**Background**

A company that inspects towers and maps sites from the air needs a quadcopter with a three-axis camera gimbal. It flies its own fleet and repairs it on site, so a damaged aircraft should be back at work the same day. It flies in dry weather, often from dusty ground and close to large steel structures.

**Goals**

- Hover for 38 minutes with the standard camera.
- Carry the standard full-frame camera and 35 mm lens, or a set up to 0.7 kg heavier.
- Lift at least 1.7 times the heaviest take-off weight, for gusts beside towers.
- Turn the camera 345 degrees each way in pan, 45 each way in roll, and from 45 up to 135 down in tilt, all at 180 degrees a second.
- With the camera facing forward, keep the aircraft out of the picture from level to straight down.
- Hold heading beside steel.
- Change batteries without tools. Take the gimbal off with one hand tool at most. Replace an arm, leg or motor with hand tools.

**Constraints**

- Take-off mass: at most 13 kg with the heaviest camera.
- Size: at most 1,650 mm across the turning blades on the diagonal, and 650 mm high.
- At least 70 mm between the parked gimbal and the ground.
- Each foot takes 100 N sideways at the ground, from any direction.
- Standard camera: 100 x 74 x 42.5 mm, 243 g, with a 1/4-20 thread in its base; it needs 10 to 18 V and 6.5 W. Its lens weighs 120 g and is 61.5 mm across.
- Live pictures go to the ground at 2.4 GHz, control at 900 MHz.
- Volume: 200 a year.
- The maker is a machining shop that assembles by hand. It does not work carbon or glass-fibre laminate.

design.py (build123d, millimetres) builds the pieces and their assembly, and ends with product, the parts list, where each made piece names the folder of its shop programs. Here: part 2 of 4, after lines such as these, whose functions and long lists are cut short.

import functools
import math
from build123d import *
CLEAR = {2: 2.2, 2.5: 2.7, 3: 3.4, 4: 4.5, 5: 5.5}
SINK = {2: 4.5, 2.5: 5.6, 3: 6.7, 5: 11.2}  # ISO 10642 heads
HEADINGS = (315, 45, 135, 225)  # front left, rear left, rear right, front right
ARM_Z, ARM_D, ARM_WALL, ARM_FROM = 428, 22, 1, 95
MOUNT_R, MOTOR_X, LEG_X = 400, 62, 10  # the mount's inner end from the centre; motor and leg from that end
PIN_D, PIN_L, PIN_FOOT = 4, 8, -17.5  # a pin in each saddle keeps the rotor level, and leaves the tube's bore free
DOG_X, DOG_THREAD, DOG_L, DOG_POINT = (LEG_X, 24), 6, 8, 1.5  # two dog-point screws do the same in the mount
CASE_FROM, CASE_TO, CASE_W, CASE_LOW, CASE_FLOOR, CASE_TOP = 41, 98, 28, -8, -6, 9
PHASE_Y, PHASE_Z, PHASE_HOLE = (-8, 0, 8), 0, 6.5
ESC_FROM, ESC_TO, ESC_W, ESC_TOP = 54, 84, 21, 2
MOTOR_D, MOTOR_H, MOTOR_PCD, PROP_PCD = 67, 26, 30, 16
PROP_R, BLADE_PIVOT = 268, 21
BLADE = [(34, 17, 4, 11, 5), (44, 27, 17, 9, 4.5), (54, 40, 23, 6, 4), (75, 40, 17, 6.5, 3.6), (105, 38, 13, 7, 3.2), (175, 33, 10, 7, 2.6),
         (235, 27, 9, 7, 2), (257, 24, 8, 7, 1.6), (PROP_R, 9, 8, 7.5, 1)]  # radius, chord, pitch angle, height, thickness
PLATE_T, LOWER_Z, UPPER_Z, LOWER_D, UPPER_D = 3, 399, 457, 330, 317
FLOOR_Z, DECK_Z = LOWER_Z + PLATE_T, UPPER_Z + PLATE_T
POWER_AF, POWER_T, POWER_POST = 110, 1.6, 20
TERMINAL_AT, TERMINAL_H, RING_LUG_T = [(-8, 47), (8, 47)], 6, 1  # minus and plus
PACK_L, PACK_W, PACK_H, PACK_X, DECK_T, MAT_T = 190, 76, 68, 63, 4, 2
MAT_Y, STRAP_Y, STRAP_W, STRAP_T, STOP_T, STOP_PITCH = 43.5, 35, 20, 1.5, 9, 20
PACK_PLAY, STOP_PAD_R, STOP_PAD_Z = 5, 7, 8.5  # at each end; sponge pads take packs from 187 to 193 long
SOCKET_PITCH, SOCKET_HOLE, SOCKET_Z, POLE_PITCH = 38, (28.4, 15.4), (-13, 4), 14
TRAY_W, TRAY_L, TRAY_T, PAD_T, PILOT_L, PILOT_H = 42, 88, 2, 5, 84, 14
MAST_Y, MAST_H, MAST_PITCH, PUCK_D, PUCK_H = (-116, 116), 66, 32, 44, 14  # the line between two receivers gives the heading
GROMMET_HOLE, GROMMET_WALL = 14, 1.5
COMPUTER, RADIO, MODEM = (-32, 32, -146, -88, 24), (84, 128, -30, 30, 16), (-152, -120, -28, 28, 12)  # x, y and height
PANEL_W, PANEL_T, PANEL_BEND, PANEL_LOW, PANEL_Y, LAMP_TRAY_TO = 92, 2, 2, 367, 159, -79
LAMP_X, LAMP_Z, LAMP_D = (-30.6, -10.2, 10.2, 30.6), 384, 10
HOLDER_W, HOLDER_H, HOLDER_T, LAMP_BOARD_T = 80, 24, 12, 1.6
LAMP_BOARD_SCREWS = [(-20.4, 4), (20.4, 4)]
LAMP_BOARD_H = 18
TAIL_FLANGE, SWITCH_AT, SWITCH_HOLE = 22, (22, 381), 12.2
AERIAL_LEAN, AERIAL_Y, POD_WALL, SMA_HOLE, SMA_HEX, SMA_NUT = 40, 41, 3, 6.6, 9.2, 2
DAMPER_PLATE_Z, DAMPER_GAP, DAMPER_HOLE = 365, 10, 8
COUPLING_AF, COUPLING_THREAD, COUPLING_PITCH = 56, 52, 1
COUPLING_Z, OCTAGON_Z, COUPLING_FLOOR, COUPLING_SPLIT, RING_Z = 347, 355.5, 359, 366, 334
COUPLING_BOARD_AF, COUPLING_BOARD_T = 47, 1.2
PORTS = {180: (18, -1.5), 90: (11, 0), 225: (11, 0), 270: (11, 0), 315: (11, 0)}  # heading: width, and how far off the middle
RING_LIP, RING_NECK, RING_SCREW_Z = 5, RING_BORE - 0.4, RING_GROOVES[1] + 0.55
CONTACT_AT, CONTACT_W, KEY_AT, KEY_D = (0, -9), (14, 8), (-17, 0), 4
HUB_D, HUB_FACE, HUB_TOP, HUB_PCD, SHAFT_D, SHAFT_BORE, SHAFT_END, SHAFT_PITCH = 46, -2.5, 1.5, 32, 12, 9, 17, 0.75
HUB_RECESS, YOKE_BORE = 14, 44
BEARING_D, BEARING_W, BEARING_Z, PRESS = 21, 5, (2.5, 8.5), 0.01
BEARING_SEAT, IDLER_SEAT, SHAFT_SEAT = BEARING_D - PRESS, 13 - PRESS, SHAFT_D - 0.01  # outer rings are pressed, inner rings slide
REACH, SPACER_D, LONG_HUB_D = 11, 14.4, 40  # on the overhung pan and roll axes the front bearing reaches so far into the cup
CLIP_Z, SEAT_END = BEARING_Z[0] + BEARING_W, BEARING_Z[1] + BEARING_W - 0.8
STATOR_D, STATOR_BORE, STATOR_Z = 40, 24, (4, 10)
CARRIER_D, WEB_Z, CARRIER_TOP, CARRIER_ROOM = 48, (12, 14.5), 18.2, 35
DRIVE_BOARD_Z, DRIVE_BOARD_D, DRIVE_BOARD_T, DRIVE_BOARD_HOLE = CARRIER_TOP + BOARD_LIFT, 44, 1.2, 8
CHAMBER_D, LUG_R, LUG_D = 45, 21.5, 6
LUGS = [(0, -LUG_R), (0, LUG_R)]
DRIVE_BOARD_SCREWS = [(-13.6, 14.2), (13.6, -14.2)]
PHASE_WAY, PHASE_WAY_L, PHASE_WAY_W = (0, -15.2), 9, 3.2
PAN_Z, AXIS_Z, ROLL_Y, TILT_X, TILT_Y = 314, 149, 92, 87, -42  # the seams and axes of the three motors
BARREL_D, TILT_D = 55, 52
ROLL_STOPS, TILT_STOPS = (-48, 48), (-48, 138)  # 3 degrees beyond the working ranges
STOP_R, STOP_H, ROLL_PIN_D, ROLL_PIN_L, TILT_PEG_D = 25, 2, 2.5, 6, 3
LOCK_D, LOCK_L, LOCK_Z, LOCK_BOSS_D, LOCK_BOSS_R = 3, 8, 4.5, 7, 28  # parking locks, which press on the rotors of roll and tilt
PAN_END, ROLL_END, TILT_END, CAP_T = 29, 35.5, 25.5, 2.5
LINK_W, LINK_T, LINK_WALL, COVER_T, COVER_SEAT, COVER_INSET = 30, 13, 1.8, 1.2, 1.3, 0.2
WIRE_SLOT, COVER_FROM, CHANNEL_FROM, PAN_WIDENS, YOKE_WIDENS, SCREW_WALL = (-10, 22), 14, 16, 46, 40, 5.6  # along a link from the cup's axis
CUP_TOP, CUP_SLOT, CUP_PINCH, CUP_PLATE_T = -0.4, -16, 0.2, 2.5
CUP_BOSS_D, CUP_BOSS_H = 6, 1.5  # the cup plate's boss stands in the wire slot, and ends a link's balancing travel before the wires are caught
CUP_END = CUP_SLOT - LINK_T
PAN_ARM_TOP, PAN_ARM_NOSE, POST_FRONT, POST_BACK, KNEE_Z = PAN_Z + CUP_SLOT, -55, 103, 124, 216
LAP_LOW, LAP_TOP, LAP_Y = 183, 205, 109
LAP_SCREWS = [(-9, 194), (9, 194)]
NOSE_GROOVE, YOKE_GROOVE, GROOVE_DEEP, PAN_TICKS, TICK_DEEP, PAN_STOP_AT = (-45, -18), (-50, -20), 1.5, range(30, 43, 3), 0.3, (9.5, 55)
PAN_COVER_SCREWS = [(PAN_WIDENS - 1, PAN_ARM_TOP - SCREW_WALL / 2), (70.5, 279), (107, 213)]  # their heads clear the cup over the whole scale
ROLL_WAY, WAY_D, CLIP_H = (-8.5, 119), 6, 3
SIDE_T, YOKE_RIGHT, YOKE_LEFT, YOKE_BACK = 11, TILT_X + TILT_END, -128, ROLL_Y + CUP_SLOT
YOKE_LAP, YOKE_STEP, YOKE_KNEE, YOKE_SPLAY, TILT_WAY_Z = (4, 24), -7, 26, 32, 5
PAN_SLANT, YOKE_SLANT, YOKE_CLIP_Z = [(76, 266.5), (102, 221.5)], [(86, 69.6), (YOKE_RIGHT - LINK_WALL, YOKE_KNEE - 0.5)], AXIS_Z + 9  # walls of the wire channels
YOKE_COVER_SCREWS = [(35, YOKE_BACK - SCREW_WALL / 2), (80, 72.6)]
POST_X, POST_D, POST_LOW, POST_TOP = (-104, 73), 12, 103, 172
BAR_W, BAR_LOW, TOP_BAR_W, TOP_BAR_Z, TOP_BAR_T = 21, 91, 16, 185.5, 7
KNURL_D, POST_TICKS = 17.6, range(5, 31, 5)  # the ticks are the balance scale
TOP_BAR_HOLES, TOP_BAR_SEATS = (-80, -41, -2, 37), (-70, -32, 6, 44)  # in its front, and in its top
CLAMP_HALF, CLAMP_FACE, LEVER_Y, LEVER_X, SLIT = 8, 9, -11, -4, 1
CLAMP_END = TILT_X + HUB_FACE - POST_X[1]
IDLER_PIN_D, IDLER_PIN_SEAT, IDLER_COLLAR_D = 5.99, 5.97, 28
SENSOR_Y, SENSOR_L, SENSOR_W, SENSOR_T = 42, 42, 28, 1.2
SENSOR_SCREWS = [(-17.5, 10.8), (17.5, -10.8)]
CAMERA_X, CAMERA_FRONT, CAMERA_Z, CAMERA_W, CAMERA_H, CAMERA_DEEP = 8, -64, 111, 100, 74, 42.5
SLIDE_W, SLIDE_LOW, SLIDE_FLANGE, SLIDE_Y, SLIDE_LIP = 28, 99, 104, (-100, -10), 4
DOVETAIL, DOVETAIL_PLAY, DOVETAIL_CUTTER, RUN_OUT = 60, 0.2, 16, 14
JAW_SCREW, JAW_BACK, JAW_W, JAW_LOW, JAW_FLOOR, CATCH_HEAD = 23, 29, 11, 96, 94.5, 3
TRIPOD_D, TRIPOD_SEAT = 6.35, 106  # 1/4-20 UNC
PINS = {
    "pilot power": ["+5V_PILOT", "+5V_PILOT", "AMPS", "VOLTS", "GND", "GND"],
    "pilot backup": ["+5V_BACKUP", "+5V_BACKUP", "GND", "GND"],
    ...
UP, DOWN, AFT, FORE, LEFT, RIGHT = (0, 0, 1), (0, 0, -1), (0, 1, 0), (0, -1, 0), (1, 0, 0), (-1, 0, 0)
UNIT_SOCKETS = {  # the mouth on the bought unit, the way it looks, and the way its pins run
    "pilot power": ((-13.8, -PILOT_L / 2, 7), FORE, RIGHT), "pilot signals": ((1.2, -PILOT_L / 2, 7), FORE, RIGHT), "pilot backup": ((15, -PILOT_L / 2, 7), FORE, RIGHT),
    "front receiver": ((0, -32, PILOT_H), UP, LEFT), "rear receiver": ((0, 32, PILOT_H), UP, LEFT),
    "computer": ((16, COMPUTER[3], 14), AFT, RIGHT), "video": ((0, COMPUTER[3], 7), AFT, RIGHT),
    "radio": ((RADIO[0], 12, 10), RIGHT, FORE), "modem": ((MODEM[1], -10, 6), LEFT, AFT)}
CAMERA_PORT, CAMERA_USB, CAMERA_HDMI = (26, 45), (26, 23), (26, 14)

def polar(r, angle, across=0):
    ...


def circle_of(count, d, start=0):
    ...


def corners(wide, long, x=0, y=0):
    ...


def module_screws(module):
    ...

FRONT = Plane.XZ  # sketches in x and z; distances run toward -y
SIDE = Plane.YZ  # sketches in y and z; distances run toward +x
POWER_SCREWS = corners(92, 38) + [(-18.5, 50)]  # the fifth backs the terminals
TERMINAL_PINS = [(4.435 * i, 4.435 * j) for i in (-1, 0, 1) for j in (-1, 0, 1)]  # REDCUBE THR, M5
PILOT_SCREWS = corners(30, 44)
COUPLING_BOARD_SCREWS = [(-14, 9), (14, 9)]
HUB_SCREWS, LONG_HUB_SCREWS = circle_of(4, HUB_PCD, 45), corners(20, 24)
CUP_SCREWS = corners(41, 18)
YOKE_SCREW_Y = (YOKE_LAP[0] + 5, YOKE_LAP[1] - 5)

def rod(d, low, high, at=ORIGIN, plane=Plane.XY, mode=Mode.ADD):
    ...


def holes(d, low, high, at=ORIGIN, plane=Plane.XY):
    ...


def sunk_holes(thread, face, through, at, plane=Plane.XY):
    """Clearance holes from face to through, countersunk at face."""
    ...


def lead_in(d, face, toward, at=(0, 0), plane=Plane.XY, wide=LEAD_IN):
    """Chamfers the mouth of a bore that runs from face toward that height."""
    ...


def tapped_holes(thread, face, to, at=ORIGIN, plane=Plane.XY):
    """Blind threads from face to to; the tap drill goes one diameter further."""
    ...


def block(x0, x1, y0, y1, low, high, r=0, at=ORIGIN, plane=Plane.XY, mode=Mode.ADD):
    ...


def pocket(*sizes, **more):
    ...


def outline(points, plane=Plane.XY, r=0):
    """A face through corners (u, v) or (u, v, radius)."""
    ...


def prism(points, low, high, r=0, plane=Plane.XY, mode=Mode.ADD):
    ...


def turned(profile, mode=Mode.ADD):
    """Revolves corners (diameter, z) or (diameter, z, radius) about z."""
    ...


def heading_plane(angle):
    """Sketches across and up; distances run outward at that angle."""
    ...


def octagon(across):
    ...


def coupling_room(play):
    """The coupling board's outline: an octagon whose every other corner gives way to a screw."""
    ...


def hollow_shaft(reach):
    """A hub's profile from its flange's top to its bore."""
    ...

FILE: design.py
def make_long_hub():
    face, top = HUB_FACE - REACH, HUB_TOP - REACH
    with BuildPart() as p:
        turned([(SHAFT_BORE + 2, face), (LONG_HUB_D - 0.65, face), (LONG_HUB_D - 0.05, face + 0.3), (LONG_HUB_D - 0.05, top - 0.3), (LONG_HUB_D - 0.65, top),
                *hollow_shaft(REACH), (SHAFT_BORE, face + 1)])
        holes(2.5, face, top, LONG_HUB_SCREWS)
    return p.part


def clip_grooves(reach):
    """Where the DIN 472 grooves begin, from the back: each bearing's outer ring bears on a circlip."""
    return [CLIP_Z, CLIP_Z - reach - 0.1] if reach else [CLIP_Z - 0.05]


def stator_carrier(reach):
    low = BEARING_Z[0] - reach
    grooves = [q for z in clip_grooves(reach) for q in ((BEARING_SEAT, z + 1.1), (BEARING_D + 1, z + 1.1), (BEARING_D + 1, z), (BEARING_SEAT, z))]
    with BuildPart() as p:
        turned([(BEARING_D + 0.6, low), (STATOR_BORE - 0.65, low), (STATOR_BORE - 0.05, low + 0.3), (STATOR_BORE - 0.05, STATOR_Z[1]), (STATOR_BORE + 2, STATOR_Z[1]),
                (STATOR_BORE + 2, WEB_Z[0]), (CARRIER_D - 0.05, WEB_Z[0]), (CARRIER_D - 0.05, CARRIER_TOP - 0.5), (CARRIER_D - 1.05, CARRIER_TOP), (CARRIER_ROOM, CARRIER_TOP),
                (CARRIER_ROOM, WEB_Z[1]), (BEARING_D + 0.6, WEB_Z[1]), (BEARING_SEAT, WEB_Z[1] - 0.3), *grooves, (BEARING_SEAT, low + 0.3)])  # two bearings 6801
        rod(4, CARRIER_TOP, DRIVE_BOARD_Z, DRIVE_BOARD_SCREWS)
        holes(2.5, WEB_Z[0], CARRIER_TOP, LUGS)
        holes(2, WEB_Z[0], DRIVE_BOARD_Z, DRIVE_BOARD_SCREWS)
        pocket(-PHASE_WAY_L / 2, PHASE_WAY_L / 2, -PHASE_WAY_W / 2, PHASE_WAY_W / 2, *WEB_Z, PHASE_WAY_W / 2, at=[PHASE_WAY])
    return p.part


def make_stator_carrier():
    return stator_carrier(0)


def make_long_carrier():
    return stator_carrier(REACH)


def bearing_spacer(reach):
    """Takes the nut's force between the inner rings; it is ground to suit its pair, for 20 N of preload."""
    return ring(SHAFT_D + 0.1, SPACER_D, BEARING_Z[1] - CLIP_Z + reach)


def make_short_spacer():
    return bearing_spacer(0)


def make_long_spacer():
    return bearing_spacer(REACH)


def make_shaft_nut():
    """Clamps the inner rings and their spacer against the hub's shoulder, and carries the encoder's magnet; M12 x 0.75."""
    low = BEARING_Z[1] + BEARING_W
    with BuildPart() as p:
        turned([(SHAFT_D, low), (14.6, low), (14.6, low + 0.5), (19.6, low + 0.5), (19.6, low + 1.5), (16.95, low + 1.5), (16.95, SHAFT_END - 0.3), (16.35, SHAFT_END), (SHAFT_D, SHAFT_END)])
        pocket(-10, 10, -1.6, 1.6, SHAFT_END - 1, SHAFT_END)  # for a forked driver
    return p.part


def make_motor_cup():
    """Carries the motor's rotor and turns with the hub; the link slides in its slot for balancing."""
    end, floor = CUP_END + CUP_PINCH, HUB_FACE - REACH
    with BuildPart() as p:
        turned([(20, end), (BARREL_D - 0.8, end), (BARREL_D, end + 0.4), (BARREL_D, CUP_TOP - 0.4), (BARREL_D - 0.8, CUP_TOP), (HUB_D, CUP_TOP), (HUB_D, 0),
                (YOKE_BORE - 0.05, 0), (YOKE_BORE - 0.05, HUB_TOP - 0.3), (YOKE_BORE - 0.65, HUB_TOP), (LONG_HUB_D + 1, HUB_TOP), (LONG_HUB_D, HUB_TOP - 0.5), (LONG_HUB_D, floor), (20, floor)])
        pocket(-LINK_W / 2 - 0.04, LINK_W / 2 + 0.04, -BARREL_D, BARREL_D, end, CUP_SLOT)
        sunk_holes(2.5, CUP_SLOT, floor, LONG_HUB_SCREWS)
        holes(ROLL_PIN_D + 0.1, STOP_H - ROLL_PIN_L, CUP_TOP, [(STOP_R, 0)])  # the roll axis's stop pin
        tapped_holes(2.5, end, end + 7, CUP_SCREWS)
    return p.part


def make_cup_plate():
    with BuildPart() as p:
        turned([(0, 0), (BARREL_D - 2, 0), (BARREL_D - 0.4, 0.8), (BARREL_D - 0.4, CUP_PLATE_T), (0, CUP_PLATE_T)])
        rod(CUP_BOSS_D, CUP_PLATE_T, CUP_PLATE_T + CUP_BOSS_H)
        chamfer(p.edges().sort_by(Axis.Z)[-1], 0.3)
        sunk_holes(2.5, 0, CUP_PLATE_T, CUP_SCREWS)
    return p.part


def make_motor_cap():
    with BuildPart() as p:
        turned([(0, 1.3), (36, 1.3), (36, 0), (TILT_D, 0), (TILT_D, CAP_T - 1), (TILT_D - 2, CAP_T), (0, CAP_T)])
        sunk_holes(2.5, CAP_T, 0, LUGS)
    return p.part


def drive_room(end, mouth=0):
    """In a housing: the bore for the stator carrier, then the board's chamber with two screw lugs."""
    holes(CARRIER_D, mouth, CARRIER_TOP)
    lead_in(CARRIER_D, mouth, CARRIER_TOP, wide=0.3)
    with BuildSketch(Plane.XY.offset(CARRIER_TOP), mode=Mode.PRIVATE) as s:
        Circle(CHAMBER_D / 2)
        with Locations(*LUGS):
            Circle(LUG_D / 2, mode=Mode.SUBTRACT)
        fillet([v for v in s.vertices() if abs(v.Y) > LUG_R + 0.1], 3.2)
    extrude(s.sketch, end - CARRIER_TOP, dir=(0, 0, 1), mode=Mode.SUBTRACT)
    holes(CLEAR[2.5], CARRIER_TOP, end, LUGS)


def make_pan_housing():
    step = RING_Z - PAN_Z - 0.7
    with BuildPart() as p:
        turned([(0, 0), (BARREL_D - 0.8, 0), (BARREL_D, 0.4), (BARREL_D, step - 0.5), (BARREL_D - 1, step), (52.4, step), (52.4, step + 4), (RING_NECK, step + 4), (RING_NECK, PAN_END), (0, PAN_END)])
        drive_room(PAN_END)
    return p.part


def make_roll_housing():
    """In the roll drive's frame: y points down, z aft."""
    front, lap, back = POST_FRONT - ROLL_Y, LAP_Y - ROLL_Y, POST_BACK - ROLL_Y
    with BuildPart() as p:
        rod(BARREL_D, 0, ROLL_END)
        with BuildSketch(Plane.XY.offset(front)) as neck:
            Circle(BARREL_D / 2)
            Rectangle(LINK_W, LAP_LOW - AXIS_Z, align=(Align.CENTER, Align.MAX))
            fillet([v for v in neck.vertices() if -BARREL_D / 2 < v.Y < -1], 6.5)
        extrude(amount=back - front)
        block(-LINK_W / 2, LINK_W / 2, AXIS_Z - LAP_TOP, AXIS_Z - LAP_LOW, front, lap)
        drive_room(ROLL_END)
        swing = ROLL_STOPS[1] - math.degrees(0.25 / STOP_R)
        with BuildSketch():  # the stop pin's way
            SlotArc(Edge.make_circle(STOP_R, start_angle=90 - swing, end_angle=90 + swing), ROLL_PIN_D + 0.5)
        extrude(amount=STOP_H + 0.5, mode=Mode.SUBTRACT)
        holes(LOCK_D, 20, BARREL_D, [(0, LOCK_Z)], SIDE)  # parking lock
        sunk_holes(3, front, lap, [(x, AXIS_Z - z) for x, z in LAP_SCREWS])
        holes(WAY_D, 17, LAP_LOW - AXIS_Z, [(ROLL_WAY[0], ROLL_WAY[1] - ROLL_Y)], FRONT)
    return p.part


# ================================================================ gimbal links
def pan_arm_side():
    low = PAN_ARM_TOP - LINK_T
    return [(PAN_ARM_NOSE, PAN_ARM_TOP), (76, PAN_ARM_TOP, 9), (POST_BACK, KNEE_Z, 20), (POST_BACK, LAP_LOW), (LAP_Y, LAP_LOW), (LAP_Y, LAP_TOP + 0.1), (POST_FRONT, LAP_TOP + 0.1),
            (POST_FRONT, KNEE_Z, 12), (63, low, 6.5), (PAN_ARM_NOSE, low)]


def make_pan_arm():
    """Solid where the cup pinches it; behind that a wire channel is milled from its right flank. In the aircraft's frame."""
    half, low = LINK_W / 2, PAN_ARM_TOP - LINK_T
    face, top, throat, under = COVER_SEAT - half, PAN_ARM_TOP - LINK_WALL, PAN_ARM_TOP - SCREW_WALL, low + LINK_WALL
    with BuildPart() as p:
        prism(pan_arm_side(), -half, half, plane=SIDE)
        fillet(p.edges().filter_by(Axis.Z).group_by(Axis.Y)[0], 11)
        pocket(COVER_FROM, POST_BACK + 1, LAP_LOW - 1, PAN_ARM_TOP + 1, -half, face, plane=SIDE)
        prism([(CHANNEL_FROM, throat, 2.7), (PAN_WIDENS, throat), (PAN_WIDENS + 5, top), (75, top, 7), (POST_BACK - LINK_WALL, KNEE_Z - 0.5, 18),
               (POST_BACK - LINK_WALL, LAP_LOW - 5, 0), (LAP_Y + 4.5, LAP_LOW - 5, 0), (LAP_Y + 4.5, KNEE_Z - 2), *PAN_SLANT[::-1], (76, 275), (69, under), (CHANNEL_FROM, under, 2.7)],
              face, 4, 4.2, SIDE, Mode.SUBTRACT)
        pocket(-4, 4, *WIRE_SLOT, low, PAN_ARM_TOP, 4)
        tapped_holes(3, -LAP_Y, -LAP_Y - 5.5, LAP_SCREWS, FRONT)
        tapped_holes(2, face, face + 5, PAN_COVER_SCREWS, SIDE)
        for side in (-1, 1):
            pocket(*NOSE_GROOVE, low + 2.5, PAN_ARM_TOP - 2.5, *sorted((side * half, side * (half - GROOVE_DEEP))), 4, plane=SIDE)
        pocket(-0.6, 0.6, low - 1, low + 5, half - TICK_DEEP, half, 0.6, at=[(y, 0) for y in PAN_TICKS], plane=SIDE)  # the balance scale
        tapped_holes(3, low, low + 7.5, [PAN_STOP_AT])  # a screw's head backs up the cup plate's boss
    return p.part


def link_cover(link, screws):
    """Lies just inside its link's outline, so that it comes off while the cup stays tight."""
    with BuildPart() as p:
        with BuildSketch():
            add(outline(link))
            offset(amount=-COVER_INSET, kind=Kind.INTERSECTION)
        extrude(amount=COVER_T)
        split(bisect_by=SIDE.offset(COVER_FROM + COVER_INSET))
        holes(CLEAR[2], 0, COVER_T, screws)
    return p.part


def make_pan_arm_cover():
    return link_cover(pan_arm_side(), PAN_COVER_SCREWS)


def yoke_plan():
    front = YOKE_BACK - LINK_T
    return [(YOKE_RIGHT, YOKE_LAP[0]), (YOKE_RIGHT, YOKE_KNEE, 4), (YOKE_RIGHT - YOKE_SPLAY + 4, YOKE_BACK, 8), (YOKE_LEFT + YOKE_SPLAY - 4, YOKE_BACK, 8), (YOKE_LEFT, YOKE_KNEE, 4),
            (YOKE_LEFT, YOKE_LAP[0]), (YOKE_LEFT + SIDE_T, YOKE_LAP[0]), (YOKE_LEFT + SIDE_T, YOKE_KNEE - 4, 8), (YOKE_LEFT + YOKE_SPLAY + 3, front, 8),
            (YOKE_RIGHT - YOKE_SPLAY - 3, front, 8), (YOKE_RIGHT - SIDE_T, YOKE_KNEE - 4, 8), (YOKE_RIGHT - SIDE_T, YOKE_LAP[0])]


def make_yoke():
    """Solid under the cup and on the idler's side; toward the tilt motor a wire channel is milled from above. z = 0 on the roll axis."""
    half = LINK_W / 2
    top, back, throat, front = half - COVER_SEAT, YOKE_BACK - LINK_WALL, YOKE_BACK - SCREW_WALL, YOKE_BACK - LINK_T + LINK_WALL
    outer, inner = YOKE_RIGHT - LINK_WALL, YOKE_RIGHT - SIDE_T + LINK_WALL
    with BuildPart() as p:
        prism(yoke_plan(), -half, half)
        pocket(COVER_FROM, YOKE_RIGHT + 1, 0, YOKE_BACK + 1, top, half)
        pocket(YOKE_LEFT - 1, YOKE_RIGHT + 1, 0, YOKE_LAP[1], -half, YOKE_STEP)
        pocket(CHANNEL_FROM, 75, front, throat, -4, top, 2.7)
        pocket(YOKE_WIDENS, 75, front, back, -4, top, 4.2)
        prism([(66, front, 0), (78.6, front, 9), (inner, YOKE_KNEE - 3.5, 9), (inner, 0, 0), (outer, 0, 0), *YOKE_SLANT[::-1], (80, throat), (66, throat, 0)],
              0, top, 3, mode=Mode.SUBTRACT)  # wire channel to the tilt motor
        pocket(*WIRE_SLOT, -4, 4, -YOKE_BACK, LINK_T - YOKE_BACK, 4, plane=FRONT)
        holes(3, YOKE_STEP, 0, [(YOKE_RIGHT - SIDE_T / 2, y) for y in YOKE_SCREW_Y])
        tapped_holes(3, YOKE_STEP, 0, [(YOKE_LEFT + SIDE_T / 2, y) for y in YOKE_SCREW_Y])
        tapped_holes(2, top, top - 5, YOKE_COVER_SCREWS)
        pocket(*YOKE_GROOVE, YOKE_BACK - LINK_T + 3.5, YOKE_BACK - 3.5, half - GROOVE_DEEP, half, 3)
    return p.part


def make_yoke_cover():
    return link_cover(yoke_plan(), YOKE_COVER_SCREWS)


def side_arm_lap(low, high):
    """The tongue that lies under the yoke's end; x runs aft from the tilt axis, y up."""
    start, end = (y - TILT_Y for y in YOKE_LAP)
    block(start, end - 0.2, -LINK_W / 2, YOKE_STEP, low, high)
    at = [(y - TILT_Y, (low + high) / 2) for y in YOKE_SCREW_Y]
    holes(CLEAR[3], -YOKE_STEP, LINK_W / 2, at, FRONT)
    holes(6, LINK_W / 2 - 3.5, LINK_W / 2, at, FRONT)


def make_tilt_arm():
    """The tilt motor's housing with its side of the yoke; in the tilt drive's frame."""
    low, end = TILT_END - SIDE_T, YOKE_LAP[0] - TILT_Y
    with BuildPart() as p:
        rod(TILT_D, -STOP_H, TILT_END)
        rod(LOCK_BOSS_D, -LOCK_BOSS_R, -20, [(0, LOCK_Z)], FRONT)
        with BuildSketch(Plane.XY.offset(low)) as neck:
            Circle(TILT_D / 2)
            Rectangle(end, LINK_W, align=(Align.MIN, Align.CENTER))
            fillet([v for v in neck.vertices() if 1 < v.X < end - 1], 12)
        extrude(amount=SIDE_T)
        side_arm_lap(low, TILT_END)
        drive_room(TILT_END, -STOP_H)
        holes(LOCK_D, -TILT_D, -20, [(0, LOCK_Z)], FRONT)  # parking lock
        peg = math.degrees(math.asin(TILT_PEG_D / 2 / STOP_R))
        prism([(0, 0), *[polar(TILT_D, a) for a in (TILT_STOPS[0] - peg, 0, 90, TILT_STOPS[1] + peg)]], -STOP_H, 0, mode=Mode.SUBTRACT)  # the stop peg's way
        holes(WAY_D, 19, end, [(TILT_WAY_Z, TILT_END - 4.2)], SIDE)
    return p.part


def make_idler_arm():
    """x runs aft from the tilt axis, y up, z inward."""
    half, end = LINK_W / 2, YOKE_LAP[0] - TILT_Y
    with BuildPart() as p:
        rod(LINK_W, 0, SIDE_T)
        block(0, end, -half, half, 0, SIDE_T)
        side_arm_lap(0, SIDE_T)
        holes(IDLER_SEAT, SIDE_T - 5.5, SIDE_T)  # bearing 686
        holes(10, SIDE_T - 7.5, SIDE_T)
    return p.part


def post_collar():
    """A slit collar round a post, which runs along z; x points to the yoke."""
    prism([(CLAMP_HALF, -10, 4), (CLAMP_HALF, 10, 4), (-CLAMP_HALF, 10, 2), (-CLAMP_HALF, 5, 2.7), (LEVER_Y - 5, 5, 4.5), (LEVER_Y - 5, -5, 4.5), (-CLAMP_HALF, -5, 2.7), (-CLAMP_HALF, -10, 2)],
          -CLAMP_HALF, CLAMP_FACE, plane=SIDE)
    pocket(-CLAMP_HALF, LEVER_X, LEVER_Y - 6, LEVER_Y + 4.3, -11, 11)
    holes(POST_D, -10, 10)
    pocket(-SLIT / 2, SLIT / 2, LEVER_Y - 6, 0, -10, 10)
    holes(CLEAR[3], LEVER_X, 0, [(LEVER_Y, 0)], SIDE)
    holes(3, 0, CLAMP_END, [(LEVER_Y, 0)], SIDE)


def make_tilt_clamp():
    bosses = [(SENSOR_Y + u, -v) for u, v in SENSOR_SCREWS]
    with BuildPart() as p:
        with BuildSketch(SIDE.offset(CLAMP_FACE)) as flange:
            Circle(21)
            RectangleRounded(SENSOR_Y + SENSOR_L / 2 + 2, SENSOR_W + 4, 3, align=(Align.MIN, Align.CENTER))
            fillet([v for v in flange.vertices() if 10 < v.X < 20], 8)
        extrude(amount=CLAMP_END - CLAMP_FACE)
        rod(HUB_RECESS - 0.05, CLAMP_END, CLAMP_END + 1.5, plane=SIDE)
        rod(TILT_PEG_D, CLAMP_END, CLAMP_END + STOP_H, [(STOP_R, 0)], SIDE)
        rod(5, CLAMP_FACE - 1, CLAMP_FACE, bosses, SIDE)
        post_collar()
        pocket(-3.5, 16, -3.5, 3.5, 7, CLAMP_END + 2, 3.5, plane=SIDE)  # the wires leave the hollow shaft here
        sunk_holes(2.5, CLAMP_FACE, CLAMP_END, HUB_SCREWS, SIDE)
        holes(2, CLAMP_FACE - 1, CLAMP_END, bosses, SIDE)
    return p.part


def make_idler_clamp():
    end = POST_X[0] - YOKE_LEFT - SIDE_T
    with BuildPart() as p:
        rod(IDLER_COLLAR_D, CLAMP_FACE, CLAMP_END, plane=SIDE)
        post_collar()
        rod(8, CLAMP_FACE, end + 0.3, plane=SIDE)
        holes(IDLER_PIN_SEAT, 4, end + 0.3, plane=SIDE)
    return p.part


def make_sensor_cover():
    """In the controller board's frame, whose underside is z = 0."""
    x, y = SENSOR_L / 2, SENSOR_W / 2
    with BuildPart() as p:
        block(-x - 2, x + 2, -y - 2, y + 2, -1, 7.2, 3)
        pocket(-x - 0.6, x + 0.6, -y - 0.6, y + 0.6, -1, 6, 2)
        pocket(-x - 3, 0, -7.5, 7.5, -1, 6)
        pocket(0, x + 3, -7, 12, -1, 6)
        rod(4.6, SENSOR_T, 6, SENSOR_SCREWS)
        holes(2.4, 0, 8, SENSOR_SCREWS)
    return p.part


def make_cradle_post():
    long = POST_TOP - POST_LOW
    with BuildPart() as p:
        turned([(4.2, 0), (POST_D - 1, 0), (POST_D - 0.03, 0.5), (POST_D - 0.03, long - 0.5), (POST_D - 1, long), (4.2, long)])
        holes(5, 0, 11)
        holes(5, long - 12, long)
        for z in POST_TICKS:
            turned([(POST_D - 0.6, z), (POST_D, z), (POST_D, z + 0.5), (POST_D - 0.6, z + 0.5)], Mode.SUBTRACT)
    return p.part


def make_knurled_collar():
    high = TOP_BAR_Z - POST_TOP
    with BuildPart() as p:
        turned([(CLEAR[5], 0), (14, 0), (KNURL_D, 2), (KNURL_D, high - 0.8), (16, high), (CLEAR[5], high)])
    return p.part


def dovetail(z):
    """Half the width of the slide's dovetail at that height in the cradle."""
    return SLIDE_W / 2 - (z - SLIDE_LOW) / math.tan(math.radians(DOVETAIL))


def make_lower_bar():
    """z = 0 at its underside; y = 0 under the tilt axis. The dovetail holds the slide even when the jaw is slack."""
    high, seat = POST_LOW - BAR_LOW, SLIDE_LOW - BAR_LOW
    with BuildPart() as p:
        block(POST_X[0] - BAR_W / 2, POST_X[1] + BAR_W / 2, -BAR_W / 2, BAR_W / 2, 0, high, BAR_W / 2)
        flank = [(dovetail(z), z - BAR_LOW) for z in (SLIDE_LOW, POST_LOW)]
        prism([(CAMERA_X + x, z) for x, z in flank] + [(CAMERA_X - DOVETAIL_PLAY - x, z) for x, z in flank[::-1]], -BAR_W, BAR_W, plane=FRONT, mode=Mode.SUBTRACT)
        pocket(CAMERA_X - JAW_BACK, CAMERA_X - 9, -JAW_W / 2 - 0.1, JAW_W / 2 + 0.1, JAW_FLOOR - BAR_LOW, high, 2.7)
        for x0, x1 in ((-95, -61), (-58, -24), (38, 64)):
            pocket(x0, x1, -8, 8, 0, high - 2.5, 4.5)
        sunk_holes(5, 0, high, [(x, 0) for x in POST_X])
        holes(CLEAR[4], 0, seat, [(CAMERA_X - JAW_SCREW, 0)])
        holes(3, 0, seat, [(CAMERA_X, 0)])  # the catch screw rises into the slide's pocket
        holes(6, 0, CATCH_HEAD, [(CAMERA_X, 0)])
    return p.part


def make_top_bar():
    with BuildPart() as p:
        block(POST_X[0] - TOP_BAR_W / 2, POST_X[1] + TOP_BAR_W / 2, -TOP_BAR_W / 2, TOP_BAR_W / 2, 0, TOP_BAR_T, TOP_BAR_W / 2)
        sunk_holes(5, TOP_BAR_T, 0, [(x, 0) for x in POST_X])
        tapped_holes(3, TOP_BAR_W / 2, TOP_BAR_W / 2 - 6, [(x, TOP_BAR_T / 2) for x in TOP_BAR_HOLES], FRONT)  # for accessories
        holes(3, 0, TOP_BAR_T, [(x, 0) for x in TOP_BAR_SEATS])
    return p.part


def make_camera_slide():
    """z = 0 at its underside; y = 0 under the tilt axis."""
    front, back = (y - TILT_Y for y in SLIDE_Y)
    half, high, flange = SLIDE_W / 2, CAMERA_Z - SLIDE_LOW, SLIDE_FLANGE - SLIDE_LOW
    neck = dovetail(SLIDE_FLANGE)
    centre = neck + DOVETAIL_CUTTER / 2
    with BuildPart() as p:
        block(-half, half, front, back, 0, high + SLIDE_LIP, 3)
        pocket(-half, half, front, CAMERA_FRONT + CAMERA_DEEP - TILT_Y, high, high + SLIDE_LIP)  # a lip behind the camera keeps it square
        for side in (-1, 1):
            prism([(side * half, 0), (side * neck, flange), (side * half, flange)], -back, -front - RUN_OUT, plane=FRONT, mode=Mode.SUBTRACT)
            with Locations((side * centre, front + RUN_OUT, flange)):
                Cone(centre - dovetail(SLIDE_LOW - 1), DOVETAIL_CUTTER / 2, flange + 1, align=(Align.CENTER, Align.CENTER, Align.MAX), rotation=(0, 0, 90), mode=Mode.SUBTRACT)
        pocket(-3.3, 3.3, -40, 16, 0, high, 3.3)  # 1/4-20 camera screw
        pocket(-7, 7, -44, 24, 0, TRIPOD_SEAT - SLIDE_LOW, 7)  # its rear end meets the catch screw
    return p.part


def make_slide_jaw():
    """Drawn down in its pocket, it wedges the slide into the dovetail; x = 0 on its screw, z = 0 at its underside."""
    high, seat = POST_LOW - JAW_LOW, SLIDE_LOW - JAW_LOW
    heel, toe = (JAW_SCREW - dovetail(z) for z in (SLIDE_LOW - 1, POST_LOW))
    with BuildPart() as p:
        prism([(JAW_SCREW - JAW_BACK, -JAW_W / 2, 3), (toe - 0.4, -JAW_W / 2, 1.5), (toe - 0.4, JAW_W / 2, 1.5), (JAW_SCREW - JAW_BACK, JAW_W / 2, 3)], 0, high)
        prism([(heel, 0), (heel, seat - 1), (toe, high), (toe, 0)], -JAW_W, JAW_W, plane=FRONT, mode=Mode.SUBTRACT)
        holes(4, 0, high)
    return p.part


# ================================================================ circuit boards
def make_power_board():
    with BuildPart() as p:
        prism(octagon(POWER_AF), 0, POWER_T)
        holes(3.2, 0, POWER_T, POWER_SCREWS)
        holes(1.85, 0, POWER_T, [(x + u, y + v) for x, y in TERMINAL_AT for u, v in TERMINAL_PINS])
    return p.part


def make_lamp_board():
    with BuildPart() as p:
        block(-HOLDER_W / 2, HOLDER_W / 2, -LAMP_BOARD_H / 2, LAMP_BOARD_H / 2, 0, LAMP_BOARD_T, 2)
        holes(2.4, 0, LAMP_BOARD_T, LAMP_BOARD_SCREWS)
    return p.part


def make_coupling_board():
    with BuildPart() as p:
        prism(coupling_room(0), 0, COUPLING_BOARD_T, 3)
        for a, (port, off) in PORTS.items():
            block(off + 0.4 - port / 2, off + port / 2 - 0.4, 0, COUPLING_BOARD_T, 15, COUPLING_AF / 2 - 0.5, plane=heading_plane(a))
        fillet([e for e in p.edges().filter_by(Axis.Z) if e.is_interior], 1)
        holes(CLEAR[2], 0, COUPLING_BOARD_T, COUPLING_BOARD_SCREWS)
    return p.part


def make_drive_board():
    with BuildPart() as p:
        rod(DRIVE_BOARD_D, 0, DRIVE_BOARD_T)
        flat = LUG_R - LUG_D / 2 - 0.4
        block(-DRIVE_BOARD_D, DRIVE_BOARD_D, -flat, flat, 0, DRIVE_BOARD_T, mode=Mode.INTERSECT)
        holes(DRIVE_BOARD_HOLE, 0, DRIVE_BOARD_T)
        holes(CLEAR[2], 0, DRIVE_BOARD_T, DRIVE_BOARD_SCREWS)
    return p.part


def make_gimbal_board():
    with BuildPart() as p:
        block(-SENSOR_L / 2, SENSOR_L / 2, -SENSOR_W / 2, SENSOR_W / 2, 0, SENSOR_T, 2)
        holes(CLEAR[2], 0, SENSOR_T, SENSOR_SCREWS)
    return p.part


# ================================================================ bought units
def make_motor_base():
    with BuildPart() as p:
        turned([(15, 0), (40, 0), (42, 1), (42, 5.5), (22, 5.5), (22, 20), (15, 20)])
        block(18, 25, -10, 10, 0, 5.5, 2)
        holes(3, 0, 5.5, circle_of(4, MOTOR_PCD, 45))
    return p.part


def make_motor_winding():
    with BuildPart() as p:
        rod(41, 10, 17)
        with BuildPart(mode=Mode.PRIVATE) as coil:
            block(-2.4, 2.4, 6.5, 20, 20, 29.5, 2, plane=SIDE)
        with PolarLocations(0, 24):
            add(coil.part)
        holes(22, 10, 17)
    return p.part


def make_motor_bell():
    with BuildPart() as p:
        turned([(0, 0.5), (6, 0.5), (6, 20), (8.5, 20), (8.5, 21), (60, 21), (60, 10), (64, 10), (64, 8.5), (MOTOR_D, 8.5), (MOTOR_D, 21), (MOTOR_D - 2, 22), (58, 22.5), (55, 24.5),
                (26, 25), (25, MOTOR_H), (0, MOTOR_H)])
        holes(10, 20.5, MOTOR_H, circle_of(8, 41, 22.5))
        holes(3, 21, MOTOR_H, circle_of(4, PROP_PCD, 45))  # propeller seat: 4 x M3 on 16
    return p.part


def make_propeller_hub():
    pivots = [(-BLADE_PIVOT, 0), (BLADE_PIVOT, 0)]
    with BuildPart() as p:
        rod(24, 0, 5)
        plate = [(-30, -7, 6), (0, -14, 20), (30, -7, 6), (30, 7, 6), (0, 14, 20), (-30, 7, 6)]
        prism(plate, 5, 8)
        prism(plate, 14, 17.5)
        block(-11, 11, -12, 12, 8, 14, 2)
        rod(4, 8, 14, pivots)
        rod(7.5, 1, 5, pivots)
        holes(3.2, 0, 18, circle_of(4, PROP_PCD, 45))
        holes(6, 11.5, 18, circle_of(4, PROP_PCD, 45))
    return p.part


def blade(hand):
    """Along x from the rotor's axis; hand 1 leads toward +y and turns anticlockwise."""
    with BuildPart() as p:
        for r, chord, pitch, z, thick in BLADE:
            shape = [(-0.5, 0.04), (-0.15, 0.5), (0.25, 0.62), (0.5, 0), (0.25, -0.36), (-0.15, -0.26), (-0.5, -0.14)]
            points = [polar(u * chord, pitch, v * thick) for u, v in shape]
            points = [(hand * u, z + v) for u, v in points]
            with BuildSketch(SIDE.offset(r)):
                with BuildLine():
                    Spline(*points)
                    Line(points[-1], points[0])
                make_face()
        loft(ruled=True)
        prism([(BLADE_PIVOT - 8, -8, 7.5), (BLADE[0][0] + 1, -8, 1), (BLADE[0][0] + 1, 8, 1), (BLADE_PIVOT - 8, 8, 7.5)], 8, 14)
        holes(4, 8, 14, [(BLADE_PIVOT, 0)])
    return p.part


def make_blade_cw():
    return blade(-1)


def make_blade_ccw():
    return blade(1)


def make_speed_controller():
    with BuildPart() as p:
        block(ESC_FROM, ESC_TO, -ESC_W / 2, ESC_W / 2, CASE_FLOOR, ESC_TOP, 1)
        rod(6.3, ESC_FROM + 3, ESC_FROM + 19, [(-5, ESC_TOP + 3), (5, ESC_TOP + 3)], SIDE)
        rod(5, ESC_TO - 10, ESC_TO, [(y, PHASE_Z) for y in PHASE_Y], SIDE)
        holes(3.5, ESC_TO - 8, ESC_TO, [(y, PHASE_Z) for y in PHASE_Y], SIDE)  # 3.5 mm bullet sockets
    return p.part


def make_battery_pack():
    with BuildPart() as p:
        block(-PACK_W / 2, PACK_W / 2, 0, PACK_H, -PACK_L / 2, PACK_L / 2, 5, plane=FRONT)
        chamfer(p.faces().filter_by(Axis.Y).edges(), 2)
    return p.part


def make_battery_strap():
    """Round the pack, its deck and the upper plate; z = 0 under the pack."""
    low, half = -MAT_T - DECK_T - PLATE_T, PACK_W / 2
    with BuildPart() as p:
        for more, mode in ((STRAP_T, Mode.ADD), (0, Mode.SUBTRACT)):
            prism([(-half - more, low - more, more), (half + more, low - more, more), (half + more, PACK_H + more, 5 + more), (-half - more, PACK_H + more, 5 + more)],
                  -STRAP_W / 2, STRAP_W / 2, plane=FRONT, mode=mode)
        block(-8, 8, -STRAP_W / 2 - 2, STRAP_W / 2 + 2, PACK_H + 0.5, PACK_H + 4, 2)
    return p.part


def make_battery_mat():
    with BuildPart() as p:
        block(-35, 35, -6, 6, 0, MAT_T, 1)
    return p.part


def make_stop_pad():
    """In the pack stop's frame."""
    with BuildPart() as p:
        rod(2 * STOP_PAD_R, -14, 14, [(-STOP_T / 2, STOP_PAD_Z)], SIDE)
        split(bisect_by=FRONT.offset(STOP_T / 2))
    return p.part


def make_pack_socket():
    (wide, long), (low, top) = SOCKET_HOLE, SOCKET_Z
    with BuildPart() as p:
        block(-23, 23, -9, 9, -5, 0, 4)
        block(-wide / 2 + 0.2, wide / 2 - 0.2, -long / 2 + 0.2, long / 2 - 0.2, low, top, 2)
        pocket(-12.6, 12.6, -6.1, 6.1, top - 14, top, 1)  # AS150U
        rod(7, top - 14, top - 2, [(-POLE_PITCH / 2, 0), (POLE_PITCH / 2, 0)])
        holes(3, -5, 0, [(-SOCKET_PITCH / 2, 0), (SOCKET_PITCH / 2, 0)])
    return p.part


def make_board_terminal():
    with BuildPart() as p:
        block(-5, 5, -5, 5, 0, TERMINAL_H)
        block(-0.55, 0.55, -0.55, 0.55, -2.5, 0, at=TERMINAL_PINS)
        holes(5, 0.3, TERMINAL_H)
    return p.part


def sockets(*ports):
    """JST GH mouths."""
    for port in ports:
        at, out, row = UNIT_SOCKETS[port]
        half = 0.625 * len(PINS[port]) + 0.9
        pocket(-half, half, -2.3, 2.3, -3.2, 0, plane=Plane(at, row, out))

def make_flight_controller():
    with BuildPart() as p:
        block(-TRAY_W / 2, TRAY_W / 2, -PILOT_L / 2, PILOT_L / 2, 0, PILOT_H, 2)
        chamfer(p.faces().sort_by(Axis.Z)[-1].edges(), 1.5)
        holes(3, 0, 6, PILOT_SCREWS)
        sockets("pilot power", "pilot backup", "pilot signals", "front receiver", "rear receiver")
    return p.part


def module_case(module, fins, *ports):
    """A cased module with four tapped holes in its base, where it stands on the lower plate."""
    x0, x1, y0, y1, high = module
    with BuildPart() as p:
        block(x0, x1, y0, y1, 0, high, 3)
        pocket(x0 + 12, x1 - 12, -1, 1, high - 4, high, at=[(0, (y0 + y1) / 2 + 4 * (k - (fins - 1) / 2)) for k in range(fins)])
        holes(3, 0, 7, module_screws(module))
        sockets(*ports)
    return p.part


def make_computer():
    return module_case(COMPUTER, 11, "computer", "video")


def make_video_radio():
    return module_case(RADIO, 9, "radio")


def make_control_modem():
    return module_case(MODEM, 3, "modem")


def make_satellite_receiver():
    with BuildPart() as p:
        turned([(0, 0), (PUCK_D, 0), (PUCK_D, PUCK_H, 6), (0, PUCK_H)])
        block(-7, 7, 15, PUCK_D / 2 + 1, 0, 8, 1)
    return p.part


def make_aerial_jack():
    """SMA bulkhead jack, 1/4-36; z = 0 at the wall's outer face."""
    with BuildPart() as p:
        turned([(0, -POD_WALL - 5), (3, -POD_WALL - 5), (3, -POD_WALL), (6.35, -POD_WALL), (6.35, 8), (0, 8)])
        prism(circle_of(6, SMA_HEX), -POD_WALL - 2, -POD_WALL)
    return p.part


def make_rod_aerial():
    with BuildPart() as p:
        turned([(6.35, 0), (9.5, 0), (9.5, 14), (9, 15), (8, 82, 3.5), (0, 82), (0, 7), (6.35, 7)])
    return p.part


def make_blade_aerial():
    with BuildPart() as p:
        turned([(6.35, 0), (11, 0), (13, 12, 20), (12.5, 53, 60), (7, 80, 60), (5.5, 129, 2.4), (0, 129), (0, 7), (6.35, 7)])
    return p.part


def make_lamp_lens():
    with BuildPart() as p:
        turned([(0, -6), (LAMP_D, -6), (LAMP_D, 0), (LAMP_D + 2, 0), (LAMP_D + 2, 0.8), (LAMP_D - 0.5, 0.8), (LAMP_D - 3.5, 3.4, 4), (0, 3.4)])
    return p.part


def make_arming_switch():
    with BuildPart() as p:
        turned([(0, -16), (10.5, -16), (10.5, -9), (12, -9), (12, 0), (14, 0), (14, 1), (13, 1.8), (9, 1.8), (9, 3.5, 0.8), (0, 3.5)])
        block(-1, 1, -0.3, 0.3, -20, -16, at=[(-2.5, 0), (2.5, 0)])
    return p.part


def panel_nut(d, over_corners, high):
    with BuildPart() as p:
        prism(circle_of(6, over_corners), 0, high)
        holes(d, 0, high)
    return p.part


def make_damper():
    """z = 0 on the damper plate; a neck buttons into each plate."""
    with BuildPart() as p:
        half = [(4, -PLATE_T - 1.2), (11, -PLATE_T - 1.2), (11, -PLATE_T), (DAMPER_HOLE, -PLATE_T), (DAMPER_HOLE, 0), (12, 0)]
        turned([*half, (20, DAMPER_GAP / 2, 5), *[(d, DAMPER_GAP - z) for d, z in half[::-1]], (4, DAMPER_GAP - 1), (13, DAMPER_GAP / 2, 2), (4, 1)])
    return p.part


def grommet(hole):
    with BuildPart() as p:
        bore = hole - 2 * GROMMET_WALL
        turned([(bore, -1.5, 0.7), (hole + 3, -1.5, 0.7), (hole + 3, 0), (hole, 0), (hole, PLATE_T), (hole + 3, PLATE_T), (hole + 3, PLATE_T + 1.5, 0.7), (bore, PLATE_T + 1.5, 0.7)])
    return p.part


def make_lead_bush():
    """Barbed; z = 0 at the wall's outer face."""
    with BuildPart() as p:
        turned([(5.2, -3.8), (PHASE_HOLE - 0.6, -3.8), (PHASE_HOLE + 0.5, -2.6), (PHASE_HOLE + 0.2, -2.6), (PHASE_HOLE + 0.2, 0), (7.5, 0), (7.5, 0.8, 0.5), (5.2, 0.8, 0.5)])
    return p.part


def make_cable_clip():
    """The bundle runs along x."""
    with BuildPart() as p:
        block(-4, 4, -4, 4, 0, 1, 1)
        rod(5.4, -2, 2, [(0, CLIP_H)], SIDE)
        holes(4, -2, 2, [(0, CLIP_H)], SIDE)
        pocket(-2, 2, -0.3, 0.3, CLIP_H, 6)
    return p.part


def make_damping_pad():
    with BuildPart() as p:
        block(-6, 6, -6, 6, 0, PAD_T, 1)
    return p.part


def contact_block(high):
    wide, long = CONTACT_W
    block(-wide / 2, wide / 2, -long / 2, long / 2, 0, high, 3)


def make_spring_contacts():
    with BuildPart() as p:
        contact_block(COUPLING_FLOOR - COUPLING_Z - 1.5)
        rod(1.2, -1.5, 0, [(2 * k - 5, y) for k in range(6) for y in (-1, 1)])
    return p.part


def make_contact_pads():
    with BuildPart() as p:
        contact_block(7)
    return p.part


def make_gimbal_stator():
    with BuildPart() as p:
        rod(STATOR_BORE + 4, *STATOR_Z)
        with BuildPart(mode=Mode.PRIVATE) as tooth:
            block(-2.1, 2.1, STATOR_Z[0] - 1.5, STATOR_Z[1] + 1.5, 13.5, 18.5, 1.5, plane=SIDE)
            block(18.5, STATOR_D / 2 - 0.2, -2.6, 2.6, *STATOR_Z)
        with PolarLocations(0, 18, 10):
            add(tooth.part)
        holes(STATOR_BORE, *STATOR_Z)
    return p.part


def make_gimbal_rotor():
    with BuildPart() as p:
        turned([(YOKE_BORE, 0), (HUB_D, 0), (HUB_D, STATOR_Z[1] + 0.5), (STATOR_D + 0.6, STATOR_Z[1] + 0.5), (STATOR_D + 0.6, STATOR_Z[0] - 0.5), (YOKE_BORE, STATOR_Z[0] - 0.5)])
    return p.part


def make_slip_ring_body():
    top = DRIVE_BOARD_Z + DRIVE_BOARD_T
    with BuildPart() as p:
        turned([(4, 2), (7.8, 2), (7.8, top), (10.5, top), (10.5, top + 1), (6, top + 1), (6, top + 3), (0, top + 3), (0, 17), (5.5, 17), (5.5, 4), (4, 4)])
    return p.part


def make_slip_ring_rotor():
    with BuildPart() as p:
        turned([(0, 0), (4, 0), (4, 4), (5.5, 4), (5.5, 17), (0, 17)])
    return p.part


def ring(bore, outside, high):
    with BuildPart() as p:
        rod(outside, 0, high)
        if bore:
            holes(bore, 0, high)
    return p.part


def make_snap_ring():
    with BuildPart() as p:
        rod(BEARING_D + 1, 0, 1)
        holes(BEARING_D - 2.8, 0, 1)
        pocket(0, BEARING_D, -2.5, 2.5, 0, 1)
    return p.part


def set_screw(d, long):
    with BuildPart() as p:
        turned([(0, -long), (d - 0.6, -long), (d, 0.3 - long), (d, 0), (0, 0)])
        prism(circle_of(6, 0.6 * d), -0.6 * d, 0, mode=Mode.SUBTRACT)
    return p.part


def make_dog_screw():
    """z = 0 at the shoulder above its point."""
    top = DOG_L - DOG_POINT
    with BuildPart() as p:
        turned([(0, -DOG_POINT), (PIN_D - 0.6, -DOG_POINT), (PIN_D, 0.3 - DOG_POINT), (PIN_D, 0), (DOG_THREAD - 1.2, 0), (DOG_THREAD, 0.6), (DOG_THREAD, top), (0, top)])
        prism(circle_of(6, 3.5), top - 3.5, top, mode=Mode.SUBTRACT)
    return p.part


def make_jaw_ring():
    """Lifts the slack jaw clear of the slide, and brakes its screw."""
    with BuildPart() as p:
        Torus(3, 1)
    return p.part


def make_camera():
    """x = 0 on the lens axis, y = 0 at the front face, z = 0 at the base."""
    half, middle = CAMERA_W / 2, [(0, CAMERA_H / 2)]
    with BuildPart() as p:
        block(-half, half, 0, CAMERA_H, -CAMERA_DEEP, 0, 6, plane=FRONT)
        fillet(p.faces().filter_by(Axis.Y).edges(), 2)
        pocket(-half, half, 0, CAMERA_H, -9.4, -9, plane=FRONT)  # seam of the front cover
        block(0.4 - half, half - 0.4, 0.4, CAMERA_H - 0.4, -9.4, -9, 5.6, plane=FRONT)
        rod(62, 0, 3, middle, FRONT)  # E-mount
        holes(46, -14, 3, middle, FRONT)
        rod(7, 0, 2, [(-31, 14)], FRONT)  # lens release
        holes(3, -4, 0, corners(78, 61, *middle[0]), FRONT)
        for low in (-half, half - 4):
            holes(3, low, low + 4, corners(20, 58, CAMERA_DEEP / 2, CAMERA_H / 2), SIDE)
        holes(3, CAMERA_H - 4, CAMERA_H, corners(70, 20, 0, CAMERA_DEEP / 2))
        pocket(-38, 5, -1, 1, -CAMERA_DEEP, 1.5 - CAMERA_DEEP, at=[(0, z) for z in range(22, 58, 5)], plane=FRONT)
        pocket(-4.4, 4.4, -1.6, 1.6, -CAMERA_DEEP, 6.5 - CAMERA_DEEP, 1.5, at=[CAMERA_USB, CAMERA_HDMI], plane=FRONT)  # USB-C and micro HDMI
        pocket(-3.7, 3.7, -5.2, 5.2, -CAMERA_DEEP, 6.5 - CAMERA_DEEP, at=[CAMERA_PORT], plane=FRONT)  # Micro-Fit 2 x 3: supply and trigger
        holes(TRIPOD_D, 0, 6.5, [(0, TILT_Y - CAMERA_FRONT)])
    return p.part


def make_lens():
    with BuildPart() as p:
        turned([(0, -5), (46, -5), (46, 0), (60, 0), (60, 7), (61.5, 8), (61.5, 13), (60, 13), (60, 14), (61.5, 14), (61.5, 28), (60, 28), (60, 29), (61.5, 29), (61.5, 34), (60, 35),
                (55, 35), (54, 33), (49, 33), (49, 32), (36, 31), (35, 32), (32, 32), (30, 30), (22, 29), (20, 29), (20, 25), (0, 25)])
        rod(8, 29, 31.8, [(-3, 8)], SIDE)  # focus hold button
        block(-2.5, 2.5, 3, 13, 29, 31.4, 1.5, plane=heading_plane(-28))  # focus switch
    return p.part


def make_lens_glass():
    with BuildPart() as p:
        turned([(0, 25), (20, 25), (20, 27.5), (10, 29, 25), (0, 29)])
    return p.part


def make_clamp_lever():
    """Stud along -z; the handle points along x."""
    with BuildPart() as p:
        turned([(0, -10), (3, -10), (3, 0), (8, 0), (8, 8, 1.5), (0, 8)])
        prism([(0, 2), (7, 2), (14, -6, 5), (38, -6, 1), (38, -1, 1), (16, -1, 5), (9, 7, 3), (0, 7)], -2, 3, plane=FRONT)
    return p.part


def make_lock_screw():
    with BuildPart() as p:
        turned([(0, -LOCK_L), (LOCK_D, -LOCK_L), (LOCK_D, 0), (10, 0), (10, 6, 0.8), (0, 6)])
    return p.part


def make_camera_screw():
    with BuildPart() as p:
        turned([(0, -10), (TRIPOD_D, -10), (TRIPOD_D, 0), (12, 0), (12, 3, 1), (0, 3)])
        prism(circle_of(6, 4.6), 0.5, 3, mode=Mode.SUBTRACT)
    return p.part


def standoff(long):
    with BuildPart() as p:
        prism(circle_of(6, 6.35), 0, long)
        holes(3, 0, 9)
        holes(3, long - 9, long)
    return p.part


def make_lock_nut():
    with BuildPart() as p:
        prism(circle_of(6, 6.35), 0, 2.4)
        turned([(0, 2.4), (5.2, 2.4), (5.2, 3.4), (4.4, 4), (0, 4)])
        holes(3, 0, 4)
    return p.part


def screw(standard, d, long):
    """The origin lies in the face that bears on the work, or the top of a countersunk head."""
    with BuildPart() as p:
        tip = [(0, -long), (0.3 * d, -long), (d, 0.8 * d - long)] if standard == "TAPPING" else [(0, -long), (0.78 * d, -long), (d, 0.11 * d - long)]
        if standard == "ISO4762":
            head, top, key = {2: 3.8, 2.5: 4.5, 3: 5.5, 4: 7}[d], d, {2: 1.5, 2.5: 2, 3: 2.5, 4: 3}[d]
            turned([*tip, (d, 0), (head, 0), (head, 0.9 * d), (0.9 * head, top), (0, top)])
        elif standard == "ISO10642":
            top, key = 0, {2.5: 1.5, 3: 2, 5: 3}[d]
            turned([*tip, (d, (d - SINK[d]) / 2), (SINK[d], 0), (0, 0)])
        else:
            top, key = (0.83 if standard == "TAPPING" else 0.55) * d, 0.62 * d
            turned([*tip, (d, 0), (1.9 * d, 0), (1.9 * d, top - 0.45 * d), (1.55 * d, top - 0.2 * d), (0.9 * d, top), (0, top)])
        prism(circle_of(6, key * 1.155), top - 0.45 * d, top, mode=Mode.SUBTRACT)
    return p.part


# ================================================================ where each copy stands, in the order of assembly
FLIP = Rot(180, 0, 0)
ROTORS = dict(zip(("front left rotor", "rear left rotor", "rear right rotor", "front right rotor"), HEADINGS))
PAN = Pos(0, 0, PAN_Z)
ROLL = Plane((0, ROLL_Y, AXIS_Z), LEFT, AFT).location
TILT = Plane((TILT_X, TILT_Y, AXIS_Z), AFT, LEFT).location
LAMPS = Plane((0, PANEL_T - PANEL_Y, LAMP_Z), LEFT, AFT).location
SENSOR = Plane((POST_X[1] + CLAMP_FACE - 1, TILT_Y + SENSOR_Y, AXIS_Z), AFT, RIGHT).location
SWITCH = Plane((SWITCH_AT[0], PANEL_Y, SWITCH_AT[1]), LEFT, AFT).location
CLIPS = [Plane((Vector(a) + b) / 2, Vector(b) - a, (Vector(b) - a).cross(Vector(side))).location for a, b, side in (  # midway along a wall from a to b
    (*[(ROLL_WAY[0], y, PAN_ARM_TOP - LINK_T + LINK_WALL) for y in (42, 66)], RIGHT), (*[(ROLL_WAY[0], *p) for p in PAN_SLANT], RIGHT),
    (*[(x, YOKE_BACK - LINK_T + LINK_WALL, YOKE_CLIP_Z) for x in (42, 66)], DOWN), (*[(*p, YOKE_CLIP_Z) for p in YOKE_SLANT], UP))]
PILOT_Z, PACK_Z, POWER_Z = DECK_Z + PAD_T + TRAY_T, DECK_Z + DECK_T + MAT_T, FLOOR_Z + POWER_POST
TERMINAL_Z = POWER_Z + POWER_T + TERMINAL_H
MASTS = [Pos(0, y, DECK_Z) * Rot(0, 0, 180 * (y > 0)) for y in MAST_Y]
spots, bodies, joins = {}, {"airframe": []}, []


def place(piece, *where, body="airframe"):
    """Notes where copies of a piece stand, and gives their names."""
    known = spots.setdefault(piece, [])
    names = [f"{piece}-{len(known) + k + 1}" for k in range(len(where))]
    known += where
    bodies.setdefault(body, []).extend(names)
    return names


def each(at, z, frame=Pos(), turn=Pos()):
    return [frame * Pos(x, y, z) * turn for x, y in at]


def point(frame, x=0, y=0, z=0):
    return [round(v, 3) for v in (frame * Pos(x, y, z)).position]


def way(frame, direction=UP):
    return [round(v, 5) for v in (frame * Pos(*direction)).position - frame.position]


def put(names, come_from=UP, travel=200):
    return {"put": names, "from": list(come_from), "travel": travel}


def fit(piece, where, body="airframe"):
    """A step that brings screws or nuts in along their own axis."""
    return put(place(piece, *where, body=body), way(where[0]), 45)


def group(name, steps, come_from=UP, travel=200):
    return [{"group": name, "steps": steps}, put(["@" + name], come_from, travel)]


def join(some, others, how):
    joins.extend([a, b, how] for a, b in zip(some, others * len(some) if len(others) == 1 else others))


def mount_frame(heading):
    return Rot(0, 0, heading) * Pos(MOUNT_R, 0, ARM_Z)
